**Hand-over after the visit: two-port SFP cage for a switch maker**

The customer builds network switches and wants two pluggable optical modules side by side at the board's front edge. He needs a press-fit metal cage that guides, latches and shields them. It goes on after soldering, without solder or heat. Volume is 500,000 a year; the price aim is €0.60 ex works.

Fixed by its neighbours (lengths from the mouth):
- Ports to INF-8074i: 14.0 ±0.1 wide, 8.95 ±0.15 mm high, centres 14.25 mm apart.
- Modules: 13.55 x 8.55 mm, rear face at 47.5 mm when pushed home. Each has a triangular latch post underneath, 2.65 wide, 2.6 long and 0.65 mm high, with its flat face toward the user at 2.5 mm.
- Connectors, already soldered: from 34.5 to 48 mm, 12.8 mm wide, rear ends up to 4 mm above the board.
- Board: 2.4 mm thick, front edge at 10 mm. He drills plated holes where we ask. Nothing may stand out of its back.
- Bezel: opening 29.5 x 10.4 mm, lower edge 0.4 mm below the board's top face, plate between 3 and 5 mm. It must be grounded on all four sides.

Use:
- A latched module bears a 90 N pull on its cable.
- Once freed, a module must move out by itself, so that it cannot latch again. The push on a latched module is 11.5 to 22 N, also if the module is 0.2 mm short or long.
- Without that push, a module goes in with 18 N at most.
- At least 100 swaps.
- Each module gives off 1.5 W into the switch's air stream. Air holes are 3 mm across at most.
- Ten years indoors, with no rust on any edge.
- Mass 11 g at most, since large boards carry many cages.

# The design

All positions are in mm: x from the mouth, z from the floor's underside. The board's face is at z = -0.25.

## What the ports leave us
The pitch less the port width is 14.25 - 14.0 = 0.25 mm, so one sheet of 0.25 mm must serve both ports as their common wall. Mass sets the rest. The cage needs about 4,400 mm² of sheet, and 4,400 x 0.25 x 0.0087 = 9.6 g before openings, about 9 g after. Strip of 0.4 mm would come to about 14 g, so everything is 0.25 mm.

Three loads matter:
- the 90 N pull on one latch
- the latch's stroke, since a module has 0.4 mm of height play
- the push-out force, which must stay in a narrow band

## Choosing the layout

| Choice | Taken | Alternative, and why it loses |
| --- | --- | --- |
| Two ports | One shell with a divider | Two single cages: two walls in 0.25 mm would be 0.125 mm each |
| Floor | A separate piece that carries the latches | Box folded from one strip: all of it would need spring bronze and plating, against the price aim |
| Push-out | A separate spring at the rear | Leaves cut from the cage's walls: their alloy would stay bent |
| Joints | Snaps, folded tabs, staked keys | Spot welds: an extra station, and heat beside spring-temper metal |

The floor stops at x = 33.6, ahead of the connectors. A rear cover closes the back.

## A latch that springs back
With the module on the floor, its post reaches down to 0.25 - 0.65 = -0.40. The front edge of the latch hole stands at 0.86, so the tongue must drop 1.26 mm. That edge lies 9.65 mm from the tongue's root:

- Strain: 1.5 x 0.25 x 1.26 / 9.65² = 0.51%. Spring-temper phosphor bronze just springs back from this. A shorter tongue would take a set.
- Force: 3EI/L³ is 2.4 N/mm for a tongue 5 mm wide, so about 3 N.

The tongue rises at only 4 degrees, which keeps the stroke short. The hole is a triangle of 3.8 x 3.7 mm before its corners are rounded. It leaves about 0.43 mm beside the post's slanted faces, and a module can stray 0.225 mm sideways.

Under a pull the tongue straightens. Even with the module against the roof, the post reaches z = 0 and covers the strip's whole thickness. The necks beside the rounded hole are 0.76 mm wide: 90 / (2 x 0.76 x 0.25) = 237 MPa.

With the tongue fully down, its underside clears a bezel at x = 3 by about 0.08 mm. The lip drops ahead of the bezel.

## Pushing a freed module out
Only the module's rear face above the connector is free. Each port gets two leaves, back to back on one post, which bears on the rear cover. Their tips stand at x = 46.62, so a module pushed home presses them 0.88 mm. About 0.18 mm of that goes into the cover and its snaps. The strain is then about 0.25 x 0.70 / 5.5² = 0.58%. Nickel silver soft enough to fold springs back from roughly 0.4%, hard 301 stainless from about 0.7%.

The leaves taper from 5 to 1 mm, so that they bend evenly. By E·b·t³/(6L³) a leaf gives 15 N/mm and a pair 30. With the cover's give I expect about 24 N/mm, and about 17 N on a latched module. That is still to be tested.

## Holding to the board without solder
Eighteen eye-shaped pins press into plated holes: eight on the walls, four on the divider, six on the rear cover. Each eye is 0.2 mm wider than its hole: 1.6 in 1.4, and 1.25 in 1.05 for the divider. The divider's holes are smaller because its rear pin stands between the connectors, which leave only 14.25 - 12.8 = 1.45 mm.

Pins reach at most 2.05 mm into the 2.4 mm board. Wall and cover shoulders, stubs and the divider's rearmost pair of folded floor tabs land on its face together. Six bow-shaped pins under the floor each wipe one wall of a hole. They ground the floor and do not hold the cage.

## Grounding the bezel, passing the air
The bezel leaves 0.3 mm over the roof, 0.375 beside the walls and 0.65 under the floor. Fourteen fingers bridge these gaps: six on the roof, four on the walls, four on the floor. They are rooted at the mouth with free ends rearward, so the bezel slides up a ramp instead of catching a tip. The floor's fingers are higher, for the wider gap. Across the bezel's range the least overlap is 0.08 mm.

The roof has 24 vents of 2 mm, 75 mm² in all.

## Five stampings
At 500,000 a year each piece earns its own progressive die.

| Piece | Material | Process | What it asks of the shape |
| --- | --- | --- | --- |
| Shell | Nickel silver, bare | Pierce, lance, form, fold | 0.3 mm inside radius; slits beside fingers |
| Floor | Phosphor bronze, nickel-plated | Pierce, form, fold; plated after stamping | 0.5 mm radius, 0.75 along the grain; burr away from the module |
| Divider | Nickel silver, bare | Pierce, form open hooks | Straight tabs, folded after fitting |
| Kick-out spring | 301 stainless, hard | Pierce, form leaves | 1 mm radius; leaves bend across the grain |
| Rear cover | Nickel silver, bare | Pierce, fold three flanges | Open corners; slots through bends |

Pre-tinned steel would be cheaper strip, but its cut edges rust. Bare nickel silver needs no plating. There are no bought parts.

## Putting it together
1. Lay the shell in a nest.
2. Pass the divider's open hooks through the roof windows and slide it 1.25 mm rearward.
3. Press the floor on until four windows snap over the wall catches.
4. Hang the spring on the divider's rear tab.
5. Push on the rear cover until its four windows snap.
6. With mandrels in the ports, strike the hooks flat, fold the tabs and stake the floor's two keys into the walls.
7. Gauge ports and leaf tips, and try the latches.

Catches stand 0.35 mm proud. A flange has 0.05 mm of play, so its outer face, 0.30 mm out, still lies below the catch's top.

## Check against the brief

| Target | Verdict |
| --- | --- |
| Ports and pitch | Met on the flats: 14.0 x 8.95, 14.25 apart. At the outer walls the floor's bends rise 0.15 mm and the roof's have a 0.3 mm inside radius, so those corners are not square |
| Connectors | Met: 0.9 mm ahead of them, 0.55 behind, 0.35 under the leaves |
| No solder or heat | Met: eye pins are pressed in |
| Nothing behind the board | Met: pins 2.05 mm deep |
| Bezel grounded on four sides | To be tested; the fingers overlap it on all sides, but by as little as 0.08 mm under the floor |
| 90 N pull | Open: the latch hole's corners and the staked keys give near this load, so both must be strengthened, then tested |
| Push of 11.5 to 22 N | Missed at the top: about 12.6 to 22.2 N expected for modules 0.2 mm short or long, before any error at the leaf tips. Before release each port needs a softer spring, pressed further, with longer leaves to keep the strain down, and its push tested; the model still has the stiffer spring with shorter leaves |
| Freed module moves out | To be tested; the leaves follow it for 0.5 to 0.9 mm, but their push fades to nothing on the way. How far the softer spring moves it against the connector's grip must be worked out first |
| 18 N insertion | Not shown. The latch presses with only 3 N, but its lip ends at z = 0.2 and the post reaches down to between 0 and -0.40, so a post without a ramp strikes the lip's end. The lip must start below -0.40, then be tested |
| 100 swaps | To be tested |
| 1.5 W per module | To be tested; 75 mm² of roof vents |
| Air holes up to 3 mm | Met: 2 mm |
| No rust | Met by choice of metals |
| 11 g | Met: about 9 g |
| €0.60 | Not costed. Bare strip on three pieces, bronze and spring steel only where needed, and no welding serve it; quotes for the five pieces and their assembly must settle it |

Weak spots that stay open:
- **Leaf tips:** 0.1 mm of position changes the push by about 2.4 N, so it is a gauged size. A module 0.2 mm long, pushed home, strains the leaf roots to about 0.7%, their elastic limit, and may leave a small set. The longer leaves must cure this too.
- **Pull path:** near 90 N the corners of the latch hole yield locally and the staked keys begin to give. After about 0.1 mm the pin shoulders take over. The tongue needs wider necks, and the floor more keys.
- **Latch strain:** 0.51% leaves no reserve. A longer tongue or a stronger bronze must provide one.
- **Bezel height:** with the bezel at x = 3, the floor's fingers overlap it by 0.08 mm and a pressed latch clears it by about as much, so its lower edge has little room either way. We must ask the customer for that edge's tolerance and fit fingers and latch to it.
- **Shielding:** not shown. The slits beside the fingers are 6.5 mm long and those beside the latches about 12 mm, longer than any vent. Leakage must be measured at the modules' data rate, and if it is too high, the fingers' slits shortened and the latches' screened from below, since the tongues need their length.

design.py (build123d, millimetres) builds the pieces and their assembly, and ends with product, the parts list, where each made piece names the folder of its shop programs. Its other words: bodies: what moves as one, the first standing still; joins: how the copies of a body hold; order: each copy with the way it comes from, and how far; show: about six seconds of the product at work; stands: false if it is held, hung or bolted down; mounted: what a wall, door or bench holds; set: formed after fitting; part_of: the larger machine; limbs: a latch, tab or flap that bends as part of its piece; yearly: how many are made in a year; spec: the ratings, loads, sizes and flows of such a product.

FILE: design.py
"""1x2 press-fit SFP cage: five stampings. In each, x runs from the mouth to the rear and z = 0 is the floor's underside."""
from math import asin, atan, cos, degrees, radians, tan

from build123d import *


# Strip
T = 0.25
BEND_R, FLOOR_R, SPRING_R = 0.3, 0.5, 1  # inside, in nickel silver, phosphor bronze and spring steel
CORNER_R = 0.15
SLIT = 0.3
PLAY, END_PLAY = 0.05, 0.1  # under the flanges, between cut edges

# Ports, to INF-8074i
PORT_W, PORT_H, PORT_L = 14, 8.95, 48.8
PITCH = PORT_W + T
WIDTH, HEIGHT = 2 * PORT_W + 3 * T, PORT_H + 2 * T
SIDES = (-1, 1)
PORTS = [side * PITCH / 2 for side in SIDES]
SHELL_L = PORT_L - T
FLANGE_Y = WIDTH / 2 + PLAY  # inner face of the floor's and the cover's side flanges
HEM_Z = 0.75  # lower edge of walls and cover
BOARD_Z = -T  # the host board's face, 9.7 under the roof; shoulders, stubs and the divider's folded tabs land on it

# Vents
VENT_D, VENT_PITCH, VENT_COUNT = 2, 9, 4
VENT_ROWS = [(16.3, 2.9), (11.8, 6.9), (16.3, 10.9)]  # first x, y

FINGER_X, FINGER_W = 0.9, 1.3
FINGER_LEGS = [(0.6, 0), (0.6, 42), (4.2, 5)]  # length, direction; a low crest lets the bezel pass without crushing it
FLOOR_FINGER_LEGS = [(0.6, 0), (1.05, 42), (4.1, 5)]  # higher, for the wider gap
FINGER_WINDOW_L, FINGER_SLIT_L = 5.7, 6.5
ROOF_FINGER_PITCH = 3.8
WALL_FINGER_Z = (2.6, 6.7)
FLOOR_FINGER_X, FLOOR_FINGER_Y = 1.3, 4.8

# Latch, to INF-8074i, for a post of 2.65 x 2.6 x 0.65 under a module that may lie anywhere in the port
LATCH_W, LATCH_ROOT_X = 5, 12
LATCH_FLAT, LATCH_ARM, LATCH_LIP = 1, 10, 1.1  # the short lip drops ahead of the bezel
LATCH_RISE, LATCH_LEAD = 4, 40  # degrees; set low, for a short stroke; pulled straight, it still lies behind the post
LATCH_HOLE_X, LATCH_HOLE_W, LATCH_HOLE_L, LATCH_HOLE_R = 2.35, 3.8, 3.7, 0.25  # before its corners are rounded
LATCH_PRESS, LATCH_HOLDS = 7.5, 90  # degrees to clear the post of a module that lies on the floor, newtons

# Kick-out spring. The cage's own strip would stay bent, so the leaves are a spring of their own
# Each port has a pair, back to back on one post, which the rear cover bears. Tapered, they bend evenly,
# and push a latched module, 0.2 short or long, with about 12.6 to 22.2 N. INF-8074i allows 11.5 to 22 N,
# so a softer spring with longer leaves is still needed.
LEAF_ROOT, LEAF_ARM, LEAF_SLOPE, LEAF_TIP = 0.8, 5.5, 20.5, 0.5
LEAF_LEGS = [(LEAF_ROOT, 90), (LEAF_ARM, 90 + LEAF_SLOPE), (LEAF_TIP, 90)]
LEAF_Z, LEAF_W, LEAF_TIP_W, LEAF_TAPER = 6.6, 5, 1, (0.3, 5.2)  # taper: from, to along the arm; above the connector
LEAF_PRESS = 9  # degrees, by a module pushed home
POST_W, STILE_W, STILE_TOP, RAIL_Z, RAIL_H = 0.9, 1.2, 5.4, 1.2, 1.1

# A bow's hole lies off centre: its back presses one wall by 0.05, and its root clears the other by 0.4.
PIN_L, PIN_BEAM, PIN_SHOULDER = 2.3, 0.4, 1.8
WALL_PIN = (1.6, BOARD_Z, -PIN_L, 0.3)  # across the eye, z of shoulder and tip, outline within the shoulder; seated on the board
DIVIDER_PIN = (1.25, 0, -1.9, 0.15)
WALL_PIN_PITCH, WALL_PIN_COUNT = 9.7, 4
WALL_PIN_X = {-1: 17.3, 1: 12.45}  # staggered
DIVIDER_PIN_X = (12, 19, 33, 40)
COVER_PIN_PITCH = 4.8
PIN_SLOT_L, SLOT_W = PIN_SHOULDER + 2 * END_PLAY, 0.45
STUBS = [(34.8, 1), (39.2, -1), (44.2, 1)]  # x, side of the barb
STUB_OUTLINE = [(-0.3, HEM_Z), (-0.3, BOARD_Z), (0, BOARD_Z), (0.45, 0.2), (0.3, 0.5), (0.3, HEM_Z)]
BOW_ROOT_W, BOW_ROOT_Z, BOW_REACH = 0.8, -0.6, 1.15
BOW_ARCS = [[(BOW_ROOT_W / 2, BOW_ROOT_Z), (0.65, -1.3), (0.1, -PIN_L)],  # back
            [(-0.05, -0.85), (0.2, -1.4), (-0.15, -2)]]  # hollow, under a lead-in to the root
BOW_WINDOW_W, BOW_WINDOW_L = 2.4, 3.5
BOW_REAR_X, BOW_REAR_Y = 30.8, (6.05, 11.15)
BOW_FRONT_X, BOW_FRONT_Y = 13.1, -0.9  # y from the port's middle

# Floor
FLOOR_L, NOSE_L = 33.6, 6.2
FLANGE_H, FLANGE_STEP_X, FLANGE_STEP_Z, FLANGE_R = 3.2, 7.2, 2, 0.4
TRAY_R = 0.75  # inside; these bends lie along the grain
FLANGE_SLOT_W, FLANGE_SLOT_Z = 0.9, 1.05
RELIEF_W, RELIEF_DEPTH = 0.5, 0.85  # before the flanges
KEY_X, KEY_L = 2.55, 1.3  # the floor's keys in the nose of the walls
KEY_FLARE = 0.15  # staked into the dovetail of their notches

# Snaps
CATCH_H, CATCH_PLAY = 0.35, 0.15  # proud of the shell; beside it in the window
FLOOR_CATCH_X, FLOOR_CATCH_Z, FLOOR_CATCH = (10.5, 23.5), 1.8, (1.5, 0.9)  # width, length
COVER_CATCH_X, COVER_CATCH_Y, COVER_CATCH_Z, COVER_CATCH = 46.65, 8, 3.6, (2.1, 1.1)

# Divider and its tabs
DIVIDER_HOLE_D, DIVIDER_HOLE_AT = 1.9, (39.6, 4.7)
FOLD_R, TAB_L = 0.2, 1.35  # inside, length before folding
TAB_RISE = 1.5 * T  # from the divider's edge to the middle of a tab that is struck flat
OPEN_HOOK = (85, TAB_RISE + 0.1)  # fold and rise of a hook until it is struck
ROOF_SLOT_X, ROOF_SLOT_PITCH, ROOF_SLOT_COUNT, ROOF_SLOT_L = 12.1, 8.1, 4, 4
HOOK_W, HOOKS = 1.1, [(-0.15, 1), (1.4, -1)]  # x from the slot's middle, side
HOOK_WINDOW = HOOK_W + 2 * END_PLAY  # large enough to pass a formed hook
HOOK_SLIDE = 1.25  # each open hook rises through its window, then slides back clear of the roof
FLOOR_SLOT_X, FLOOR_SLOT_L = (2.6, 8.8, 28.9), 2.8
FLOOR_TAB_W, FLOOR_TABS = 0.85, [(0.8, 1), (-0.8, -1)]
REAR_SLOT_Z, REAR_SLOT_L, REAR_TAB_W = 3.6, 3.2, 2.4

# Rear cover
COVER_X = 44.7
COVER_TOP = HEIGHT + PLAY
COVER_SLOT_L, COVER_SLOT_Y, COVER_SLOT_Z = 3.7, 8.4, 4.2

ROOF_SLOTS = [ROOF_SLOT_X + i * ROOF_SLOT_PITCH for i in range(ROOF_SLOT_COUNT)]
WALL_PINS = {side: [x + i * WALL_PIN_PITCH for i in range(WALL_PIN_COUNT)] for side, x in WALL_PIN_X.items()}
BOWS = [(BOW_REAR_X, side * y, side * belly) for side in SIDES for y, belly in zip(BOW_REAR_Y, (1, -1))]
BOWS += [(BOW_FRONT_X, port + BOW_FRONT_Y, 1) for port in PORTS]

# Seats of the catches on the shell: z points outward, y toward the free end
FLOOR_CATCHES = [Plane((x, side * WIDTH / 2, FLOOR_CATCH_Z), (-side, 0, 0), (0, side, 0))
                 for x in FLOOR_CATCH_X for side in SIDES]
COVER_CATCHES = [Plane((COVER_CATCH_X, side * WIDTH / 2, COVER_CATCH_Z), (0, 0, -side), (0, side, 0)) for side in SIDES]
COVER_CATCHES += [Plane((COVER_CATCH_X, side * COVER_CATCH_Y, HEIGHT), (0, 1, 0), (0, 0, 1)) for side in SIDES]
CATCHES = [(FLOOR_CATCHES, FLOOR_CATCH), (COVER_CATCHES, COVER_CATCH)]

LOW, FRONT = (Align.CENTER, Align.MIN), (Align.MIN, Align.CENTER)


def strip(start, legs, radius=BEND_R):
    """Side view of bent strip whose middle runs from start along legs of (length to the corner, direction)."""
    middle_r = radius + T / 2
    turns = [following[1] - leg[1] for leg, following in zip(legs, legs[1:])] + [0]
    setback = 0
    with BuildSketch() as side:
        with BuildLine():
            for (length, direction), turn in zip(legs, turns):
                length, setback = length - setback, middle_r * tan(radians(abs(turn) / 2))
                flat = PolarLine(start, length - setback, direction)
                if turn:
                    start = JernArc(flat @ 1, flat % 1, middle_r, turn) @ 1
        trace(line_width=T)
    return side.sketch


def eye_pin(width, shoulder_z, tip_z, root):
    """Eye-of-the-needle pin under its shoulder."""
    depth = (shoulder_z - tip_z - root) / 2
    with BuildSketch() as pin:
        with Locations((0, shoulder_z)):
            Rectangle(PIN_SHOULDER, HEM_Z - shoulder_z, align=LOW)
        with Locations((0, shoulder_z - depth)):
            Ellipse(width / 2, depth + root)
            Ellipse(width / 2 - PIN_BEAM, depth - T, mode=Mode.SUBTRACT)
    return pin.sketch


def dovetail(length):
    """Section of a key of the floor, or of its notch, which widens upward from length."""
    with BuildSketch() as key:
        with Locations((KEY_X, 0)):
            Trapezoid(length + 2 * KEY_FLARE, T, degrees(atan(T / KEY_FLARE)), rotation=180, align=(Align.CENTER, Align.MAX))
    return key.sketch


def slot_with_reliefs(length, width):
    """Slot whose corners are relieved, so that a sheared edge seats in it."""
    with BuildSketch() as slot:
        Rectangle(length, width)
        with GridLocations(length - SLIT, 1, 2, 1):
            SlotOverall(width + SLIT, SLIT, rotation=90)
    return slot.sketch


def finger_window(length):
    """Opening round a bezel finger, with a slit along each side."""
    with BuildSketch() as window:
        with Locations((FINGER_SLIT_L / 2, 0)), GridLocations(1, FINGER_W + SLIT, 1, 2):
            SlotOverall(FINGER_SLIT_L, SLIT)
        with Locations((SLIT, 0)):
            Rectangle(length - SLIT, FINGER_W + SLIT, align=FRONT)
    return window.sketch


def finger(legs, radius):
    """Bezel finger: a steep ramp at the mouth, and a free end that points rearward."""
    with BuildPart() as part:
        with BuildSketch(Plane.XZ):
            add(strip((0, -T / 2), legs, radius))
        extrude(amount=FINGER_W / 2, both=True)
    return part.part


def catch_rise(length):
    """Slope of a catch, in degrees."""
    return degrees(asin(CATCH_H / length))


def catch_window(width, length):
    """Window whose edge drops behind the free end of a catch."""
    with BuildSketch() as window:
        with Locations((0, PLAY)):
            RectangleRounded(width + 2 * CATCH_PLAY, length, CORNER_R)
    return window.sketch


def make_shell(lanced=True):
    wall_y, leg = (WIDTH - T) / 2, HEIGHT - T / 2 - HEM_Z
    fingers = [Plane((FINGER_X, port + i * ROOF_FINGER_PITCH, HEIGHT)) for port in PORTS for i in (-1, 0, 1)]
    fingers += [Plane((FINGER_X, side * WIDTH / 2, z), (1, 0, 0), (0, side, 0)) for side in SIDES for z in WALL_FINGER_Z]
    with BuildPart() as shell:
        # Roof and walls
        with BuildSketch(Plane.YZ):
            add(strip((-wall_y, HEM_Z), [(leg, 90), (2 * wall_y, 0), (leg, -90)]))
        extrude(amount=SHELL_L)

        # Nose with the key's notch, pins and standoff stubs of each wall
        for side in SIDES:
            with BuildSketch(Plane.XZ.offset(-side * wall_y)):
                Rectangle(NOSE_L - END_PLAY, HEM_Z + T, align=Align.MIN)
                add(dovetail(KEY_L + PLAY), mode=Mode.SUBTRACT)
                with Locations([(KEY_X + end * (KEY_L / 2 + KEY_FLARE), T + PLAY) for end in SIDES]):
                    Circle(SLIT / 2, mode=Mode.SUBTRACT)
                with Locations([(x, 0) for x in WALL_PINS[side]]):
                    add(eye_pin(*WALL_PIN))
                for x, barb in STUBS:
                    Polygon([(x + barb * u, z) for u, z in STUB_OUTLINE[::barb]], align=None)
            extrude(amount=T / 2, both=True)

        # Vents, and slots for the divider
        with BuildSketch(Plane.XY.offset(HEIGHT)):
            with Locations([(x + i * VENT_PITCH, side * y) for x, y in VENT_ROWS for i in range(VENT_COUNT) for side in SIDES]):
                Circle(VENT_D / 2)
            with Locations([(x, 0) for x in ROOF_SLOTS]):
                Rectangle(ROOF_SLOT_L, SLOT_W)
                with Locations([(x - HOOK_SLIDE, side * HOOK_WINDOW / 2) for x, side in HOOKS]):
                    Rectangle(HOOK_WINDOW, HOOK_WINDOW)
        extrude(amount=-T, mode=Mode.SUBTRACT)

        # Bezel fingers
        with BuildSketch(*fingers):
            add(finger_window(FINGER_WINDOW_L))
        extrude(amount=-T, mode=Mode.SUBTRACT)
        with Locations(*fingers):
            add(finger(FINGER_LEGS, BEND_R))

        # Catches, lanced and so hollow on the inside
        for seats, (width, length) in CATCHES if lanced else []:
            with BuildSketch(*seats):
                Rectangle(width, length)
            extrude(amount=-T, mode=Mode.SUBTRACT)
            with BuildSketch(*[Plane(seat.location * Plane.YZ.location) for seat in seats]):
                add(strip((-length / 2 - T, -T / 2), [(T, 0), (length, catch_rise(length))], FOLD_R))
            extrude(amount=width / 2, both=True)
    return shell.part


def latch():
    """Tongue that rises toward the mouth and ends in a lead-in."""
    bend = Vector(LATCH_ROOT_X - LATCH_FLAT, 0, T / 2)
    with BuildPart() as tongue:
        with BuildSketch(Plane.XZ):
            add(strip((LATCH_ROOT_X, T / 2), [(LATCH_FLAT, 180), (LATCH_ARM, 180 - LATCH_RISE), (LATCH_LIP, 180 + LATCH_LEAD)], FLOOR_R))
        extrude(amount=LATCH_W / 2, both=True)
        with BuildSketch(Plane(bend).rotated((0, LATCH_RISE, 0))) as hole:
            edge = (LATCH_HOLE_X - bend.X) / cos(radians(LATCH_RISE))
            Polygon((edge, LATCH_HOLE_W / 2), (edge, -LATCH_HOLE_W / 2), (edge + LATCH_HOLE_L, 0), align=None)
            fillet(hole.vertices(), LATCH_HOLE_R)
        extrude(amount=T, both=True, mode=Mode.SUBTRACT)
    return tongue.part


def bow_pin(belly):
    """Half an eye, bent down from the floor; it bulges toward belly."""
    with BuildPart() as pin:
        with BuildSketch(Plane.XZ):
            add(strip((0, T / 2), [(BOW_REACH, 0), (T / 2 - BOW_ROOT_Z, -90)], FLOOR_R))
        extrude(amount=BOW_ROOT_W / 2, both=True)
        with BuildSketch(Plane.YZ.offset(BOW_REACH)):
            with BuildLine():
                back, hollow = [ThreePointArc([(belly * y, z) for y, z in arc]) for arc in BOW_ARCS]
                Polyline(back @ 0, (-belly * BOW_ROOT_W / 2, BOW_ROOT_Z), hollow @ 0)
                Line(back @ 1, hollow @ 1)
            make_face()
        extrude(amount=T / 2, both=True)
    return pin.part


def make_floor(staked=True):
    flange_y, leg = FLANGE_Y + T / 2, FLANGE_H - T / 2
    fingers = [Plane((FLOOR_FINGER_X, port + side * FLOOR_FINGER_Y, 0), (1, 0, 0), (0, 0, -1)) for port in PORTS for side in SIDES]
    with BuildPart() as floor:
        # Tray, and the nose between the walls with its keys
        with BuildSketch(Plane.YZ.offset(NOSE_L)):
            add(strip((-flange_y, FLANGE_H), [(leg, -90), (2 * flange_y, 0), (leg, 90)], TRAY_R))
        extrude(amount=FLOOR_L - NOSE_L)
        with BuildSketch():
            Rectangle(NOSE_L, WIDTH - 2 * T, align=FRONT)
            with Locations((KEY_X, 0)):
                Rectangle(KEY_L, WIDTH)
            with Locations([(NOSE_L - RELIEF_W / 2, side * WIDTH / 2) for side in SIDES]):
                SlotOverall(2 * RELIEF_DEPTH, RELIEF_W, rotation=90, mode=Mode.SUBTRACT)
        extrude(amount=T)
        if staked:
            with BuildSketch(*[Plane.XZ.offset(side * PITCH) for side in SIDES]):
                add(dovetail(KEY_L))
            extrude(amount=T / 2, both=True)

        # Step, corners and snap windows of the flanges
        with Locations((NOSE_L, 0, FLANGE_STEP_Z)):
            Box(FLANGE_STEP_X - NOSE_L, 2 * WIDTH, FLANGE_H, align=(Align.MIN, Align.CENTER, Align.MIN), mode=Mode.SUBTRACT)
        fillet(floor.edges().filter_by(Axis.Y).filter_by_position(Axis.Z, FLANGE_STEP_Z, FLANGE_H), FLANGE_R)
        with BuildSketch(*FLOOR_CATCHES):
            add(catch_window(*FLOOR_CATCH))
        extrude(amount=2 * T, mode=Mode.SUBTRACT)

        # Slots for the wall pins, right through the bends
        with BuildSketch():
            with Locations([(x, side * FLANGE_Y) for side in SIDES for x in WALL_PINS[side] if x < FLOOR_L]):
                add(slot_with_reliefs(PIN_SLOT_L, FLANGE_SLOT_W))
        extrude(amount=FLANGE_SLOT_Z, mode=Mode.SUBTRACT)

        # Slots for the divider, and the openings round latches and bow pins
        with BuildSketch():
            with Locations([(x, 0) for x in DIVIDER_PIN_X if x < FLOOR_L]):
                add(slot_with_reliefs(PIN_SLOT_L, SLOT_W))
            with Locations([(x, 0) for x in FLOOR_SLOT_X]):
                Rectangle(FLOOR_SLOT_L, SLOT_W)
            with Locations([(0, port) for port in PORTS]):
                Rectangle(LATCH_ROOT_X - SLIT / 2, LATCH_W + 2 * SLIT, align=FRONT)
                with Locations((LATCH_ROOT_X - SLIT / 2, 0)), GridLocations(1, LATCH_W + SLIT, 1, 2):
                    Circle(SLIT / 2)
            with Locations([(x, y) for x, y, _ in BOWS]):
                RectangleRounded(BOW_WINDOW_L, BOW_WINDOW_W, CORNER_R, align=FRONT)
        extrude(amount=T, mode=Mode.SUBTRACT)
        with Locations([(0, port) for port in PORTS]):
            add(latch())
        for x, y, belly in BOWS:
            with Locations((x, y)):
                add(bow_pin(belly))

        # Bezel fingers
        with BuildSketch(*fingers):
            add(finger_window(FINGER_SLIT_L - SLIT / 2))
        extrude(amount=-T, mode=Mode.SUBTRACT)
        with Locations(*fingers):
            add(finger(FLOOR_FINGER_LEGS, FLOOR_R))
    return floor.part


def tab(width, fold, rise=TAB_RISE):
    """Tab that stands along z on the divider's edge, folded toward y by so many degrees."""
    deduction = (FOLD_R + T / 2) * (2 * tan(radians(fold / 2)) - radians(fold))
    legs = [(rise, 90), (TAB_L - rise + deduction, 90 - fold)] if fold else [(TAB_L, 90)]
    with BuildPart() as part:
        with BuildSketch(Plane.YZ):
            add(strip((0, 0), legs, FOLD_R))
        extrude(amount=width / 2, both=True)
        tip = part.faces().sort_by(Axis.Y if fold else Axis.Z)[-1]
        fillet(tip.edges().sort_by(SortBy.LENGTH)[:2], CORNER_R)
    return part.part


def make_divider(folded=True):
    hooks = [Plane((x + u, 0, HEIGHT - T), (side, 0, 0), (0, 0, 1)) for x in ROOF_SLOTS for u, side in HOOKS]
    floor_tabs = [Plane((x + u, 0, T), (-side, 0, 0), (0, 0, -1)) for x in FLOOR_SLOT_X for u, side in FLOOR_TABS]
    rear_tab = Plane((PORT_L, 0, REAR_SLOT_Z), (0, 0, 1), (1, 0, 0))
    with BuildPart() as divider:
        # Wall with its pins, and the shank on which the kick-out spring hangs
        with BuildSketch(Plane.XZ):
            with Locations((0, T)):
                Rectangle(SHELL_L, PORT_H, align=Align.MIN)
            with Locations((SHELL_L, REAR_SLOT_Z)):
                Rectangle(T, REAR_TAB_W, align=FRONT)
            with Locations([(x, 0) for x in DIVIDER_PIN_X]):
                add(eye_pin(*DIVIDER_PIN))
            with Locations(DIVIDER_HOLE_AT):
                Circle(DIVIDER_HOLE_D / 2, mode=Mode.SUBTRACT)
        extrude(amount=T / 2, both=True)

        # Hooks come open and tabs straight; all are struck flat after fitting
        fold = 90 if folded else 0
        with Locations(*hooks):
            add(tab(HOOK_W, fold) if folded else tab(HOOK_W, *OPEN_HOOK))
        with Locations(*floor_tabs):
            add(tab(FLOOR_TAB_W, fold))
        with Locations(rear_tab):
            add(tab(REAR_TAB_W, fold))
    return divider.part


def leaf():
    """Tapered kick-out leaf, from the middle of its post toward y."""
    knee = Plane((-T / 2, LEAF_ROOT, LEAF_Z), (0, 1, 0), (1, 0, 0)).rotated((0, 0, LEAF_SLOPE))
    edge = [(-LEAF_ARM, LEAF_W / 2), (LEAF_TAPER[0], LEAF_W / 2), (LEAF_TAPER[1], LEAF_TIP_W / 2), (2 * LEAF_ARM, LEAF_TIP_W / 2)]
    with BuildPart() as part:
        with BuildSketch():
            add(strip((-T / 2, 0), LEAF_LEGS, SPRING_R))
        extrude(amount=HEIGHT)
        with BuildSketch(knee):
            Polygon([(u, -v) for u, v in edge] + edge[::-1], align=None)
        extrude(amount=LEAF_ARM, both=True, mode=Mode.INTERSECT)
    return part.part


def make_kick_out_spring():
    with BuildPart() as spring:
        # Rail, with a slotted stile for the divider's tab, and two posts that end behind the roof
        with BuildSketch(Plane.YZ.offset(SHELL_L)):
            with Locations((0, RAIL_Z)):
                Rectangle(PITCH, RAIL_H, align=LOW)
                Rectangle(STILE_W, STILE_TOP - RAIL_Z, align=LOW)
            with Locations([(port, RAIL_Z) for port in PORTS]):
                Rectangle(POST_W, HEIGHT - RAIL_Z, align=LOW)
            with Locations((0, REAR_SLOT_Z)):
                Rectangle(SLOT_W, REAR_TAB_W + END_PLAY, mode=Mode.SUBTRACT)
        extrude(amount=T)

        # A pair of leaves on each post
        with Locations([(PORT_L, port) for port in PORTS]):
            add([leaf(), leaf().mirror(Plane.XZ)])
    return spring.part

def make_rear_cover():
    wall_x, flange_y = PORT_L + T / 2, FLANGE_Y + T / 2
    leg, half_width, top = wall_x - COVER_X, FLANGE_Y - BEND_R, COVER_TOP - BEND_R
    with BuildPart() as cover:
        # Rear wall with its side flanges, then the top flange
        with BuildSketch(Plane.XY.offset(HEM_Z)):
            add(strip((COVER_X, -flange_y), [(leg, 0), (2 * flange_y, 90), (leg, 180)]))
        extrude(amount=top - HEM_Z)
        with BuildSketch(Plane.XZ):
            add(strip((wall_x, HEM_Z), [(COVER_TOP + T / 2 - HEM_Z, 90), (leg, 180)]))
        extrude(amount=half_width, both=True)
        fillet([edge for edge in cover.edges().group_by(Axis.X)[0] if edge.length < 2 * T], FLANGE_R)

        # Pins
        with BuildSketch(Plane.YZ.offset(PORT_L)):
            with Locations([(port + i * COVER_PIN_PITCH, 0) for port in PORTS for i in (-1, 0, 1)]):
                add(eye_pin(*WALL_PIN))
        extrude(amount=T)

        # Snap windows, slots through the bends that ease the flanges, and the divider's slot
        with BuildSketch(*COVER_CATCHES):
            add(catch_window(*COVER_CATCH))
        extrude(amount=2 * T, mode=Mode.SUBTRACT)
        cut = 2 * (BEND_R + T + PLAY)
        with BuildSketch(Plane.YZ.offset(PORT_L + T)):
            with Locations([(side * COVER_SLOT_Y, COVER_TOP + T) for side in SIDES]):
                Rectangle(COVER_SLOT_L, cut)
            with Locations([(side * (FLANGE_Y + T), COVER_SLOT_Z) for side in SIDES]):
                Rectangle(cut, COVER_SLOT_L)
            with Locations([(side * (FLANGE_Y + T - cut / 2), COVER_SLOT_Z) for side in SIDES]), GridLocations(1, COVER_SLOT_L - SLIT, 1, 2):
                SlotOverall(2 * SLIT, SLIT)
            with Locations((0, REAR_SLOT_Z)):
                Rectangle(SLOT_W, REAR_SLOT_L)
        extrude(amount=-cut / 2, mode=Mode.SUBTRACT)
    return cover.part


if __name__ == "__main__":
    on_pins = Location((0, 0, PIN_L))
    assembly = Compound(children=[
        on_pins * make_shell(),  # Shell-1
        on_pins * make_floor(),  # Floor-1
        on_pins * make_divider(),  # Divider-1
        on_pins * make_kick_out_spring(),  # Kick-out spring-1
        on_pins * make_rear_cover(),  # Rear cover-1
    ])

METAL = {"material": "nickel silver", "finish": "nickel silver"}
LATCHES = dict(zip(("near latch", "far latch"), PORTS))
LEAVES = {"near wall leaf": (PORTS[0], -1), "near divider leaf": (PORTS[0], 1),  # y of its post, side
          "far divider leaf": (PORTS[1], -1), "far wall leaf": (PORTS[1], 1)}
LEAF_SPAN = (LEAF_ROOT - T, (PITCH - STILE_W) / 2)  # from the post's middle
STROKE = [(1, 0), (1, 1), (0, 1), (1, 1), (1, 0), (0, 0)]

product = {
    "name": "1x2 press-fit SFP cage",
    "yearly": 500000,
    "part_of": "network switch",
    "stands": False,
    "mounted": ["Shell-1", "Divider-1", "Rear cover-1"],  # the floor's bows only wipe one wall of their holes, as ground contacts
    "pieces": {
        "Shell": {"folder": "shell", **METAL},
        "Floor": {"folder": "floor", "set": True, "material": "phosphor bronze", "finish": "nickel"},  # spring temper, for the latches
        "Divider": {"folder": "divider", "set": True, **METAL},
        "Kick-out spring": {"folder": "kick_out_spring", "material": "stainless spring steel 301", "finish": "stainless steel"},
        "Rear cover": {"folder": "rear_cover", **METAL},
    },
    "bodies": {"cage": ["Shell-1", "Floor-1", "Divider-1", "Kick-out spring-1", "Rear cover-1"]},
    "joins": [
        ["Floor-1", "Shell-1", "snap"],
        ["Rear cover-1", "Shell-1", "snap"],
        ["Floor-1", "Shell-1", "stake"],
        # The divider's hooks and tabs are folded and struck flat; the rear one also clamps the spring under the cover
        ["Divider-1", "Shell-1", "stake"],
        ["Divider-1", "Floor-1", "stake"],
        ["Divider-1", "Rear cover-1", "stake"],
    ],
    "limbs": [
        {"name": name, "of": "Floor-1", "range": [0, LATCH_PRESS], "axis": [0, -1, 0], "at": [LATCH_ROOT_X, y, T / 2],
         "box": [[-SLIT, y - (LATCH_W + SLIT) / 2, -T], [LATCH_ROOT_X, y + (LATCH_W + SLIT) / 2, FLANGE_H]]}
        for name, y in LATCHES.items()
    ] + [
        {"name": name, "of": "Kick-out spring-1", "range": [0, LEAF_PRESS], "axis": [0, 0, -side],
         "at": [PORT_L - T / 2, y + side * LEAF_SPAN[0], LEAF_Z],
         "box": [[COVER_X, min(y + side * u for u in LEAF_SPAN), LEAF_Z - LEAF_W / 2 - PLAY],
                 [PORT_L + PLAY, max(y + side * u for u in LEAF_SPAN), LEAF_Z + LEAF_W / 2 + PLAY]]}
        for name, (y, side) in LEAVES.items()
    ],
    "order": [
        {"put": ["Shell-1"]},
        {"put": ["Divider-1"], "path": [[-HOOK_SLIDE, 0, 0], [0, 0, -15]]},
        {"put": ["Floor-1"], "from": [0, 0, -1], "travel": 8},
        {"put": ["Kick-out spring-1"], "from": [1, 0, 0], "travel": 8},
        {"put": ["Rear cover-1"], "from": [1, 0, 0], "travel": 8},
    ],
    "show": [{"move": dict.fromkeys(LATCHES, down * LATCH_PRESS) | dict.fromkeys(LEAVES, back * LEAF_PRESS), "seconds": 1}
             for down, back in STROKE],
    "spec": {
        "size": [PORT_L + TAB_RISE + T / 2, None, None],
        "grams": 9,
        "mates": [["Shell-1", "SFP cage"]],
        "loads": [{"on": "Floor-1", "newtons": LATCH_HOLDS, "way": [-1, 0, 0], "at": [LATCH_HOLE_X, PORTS[0], PIN_L + 1]}],
    },
}
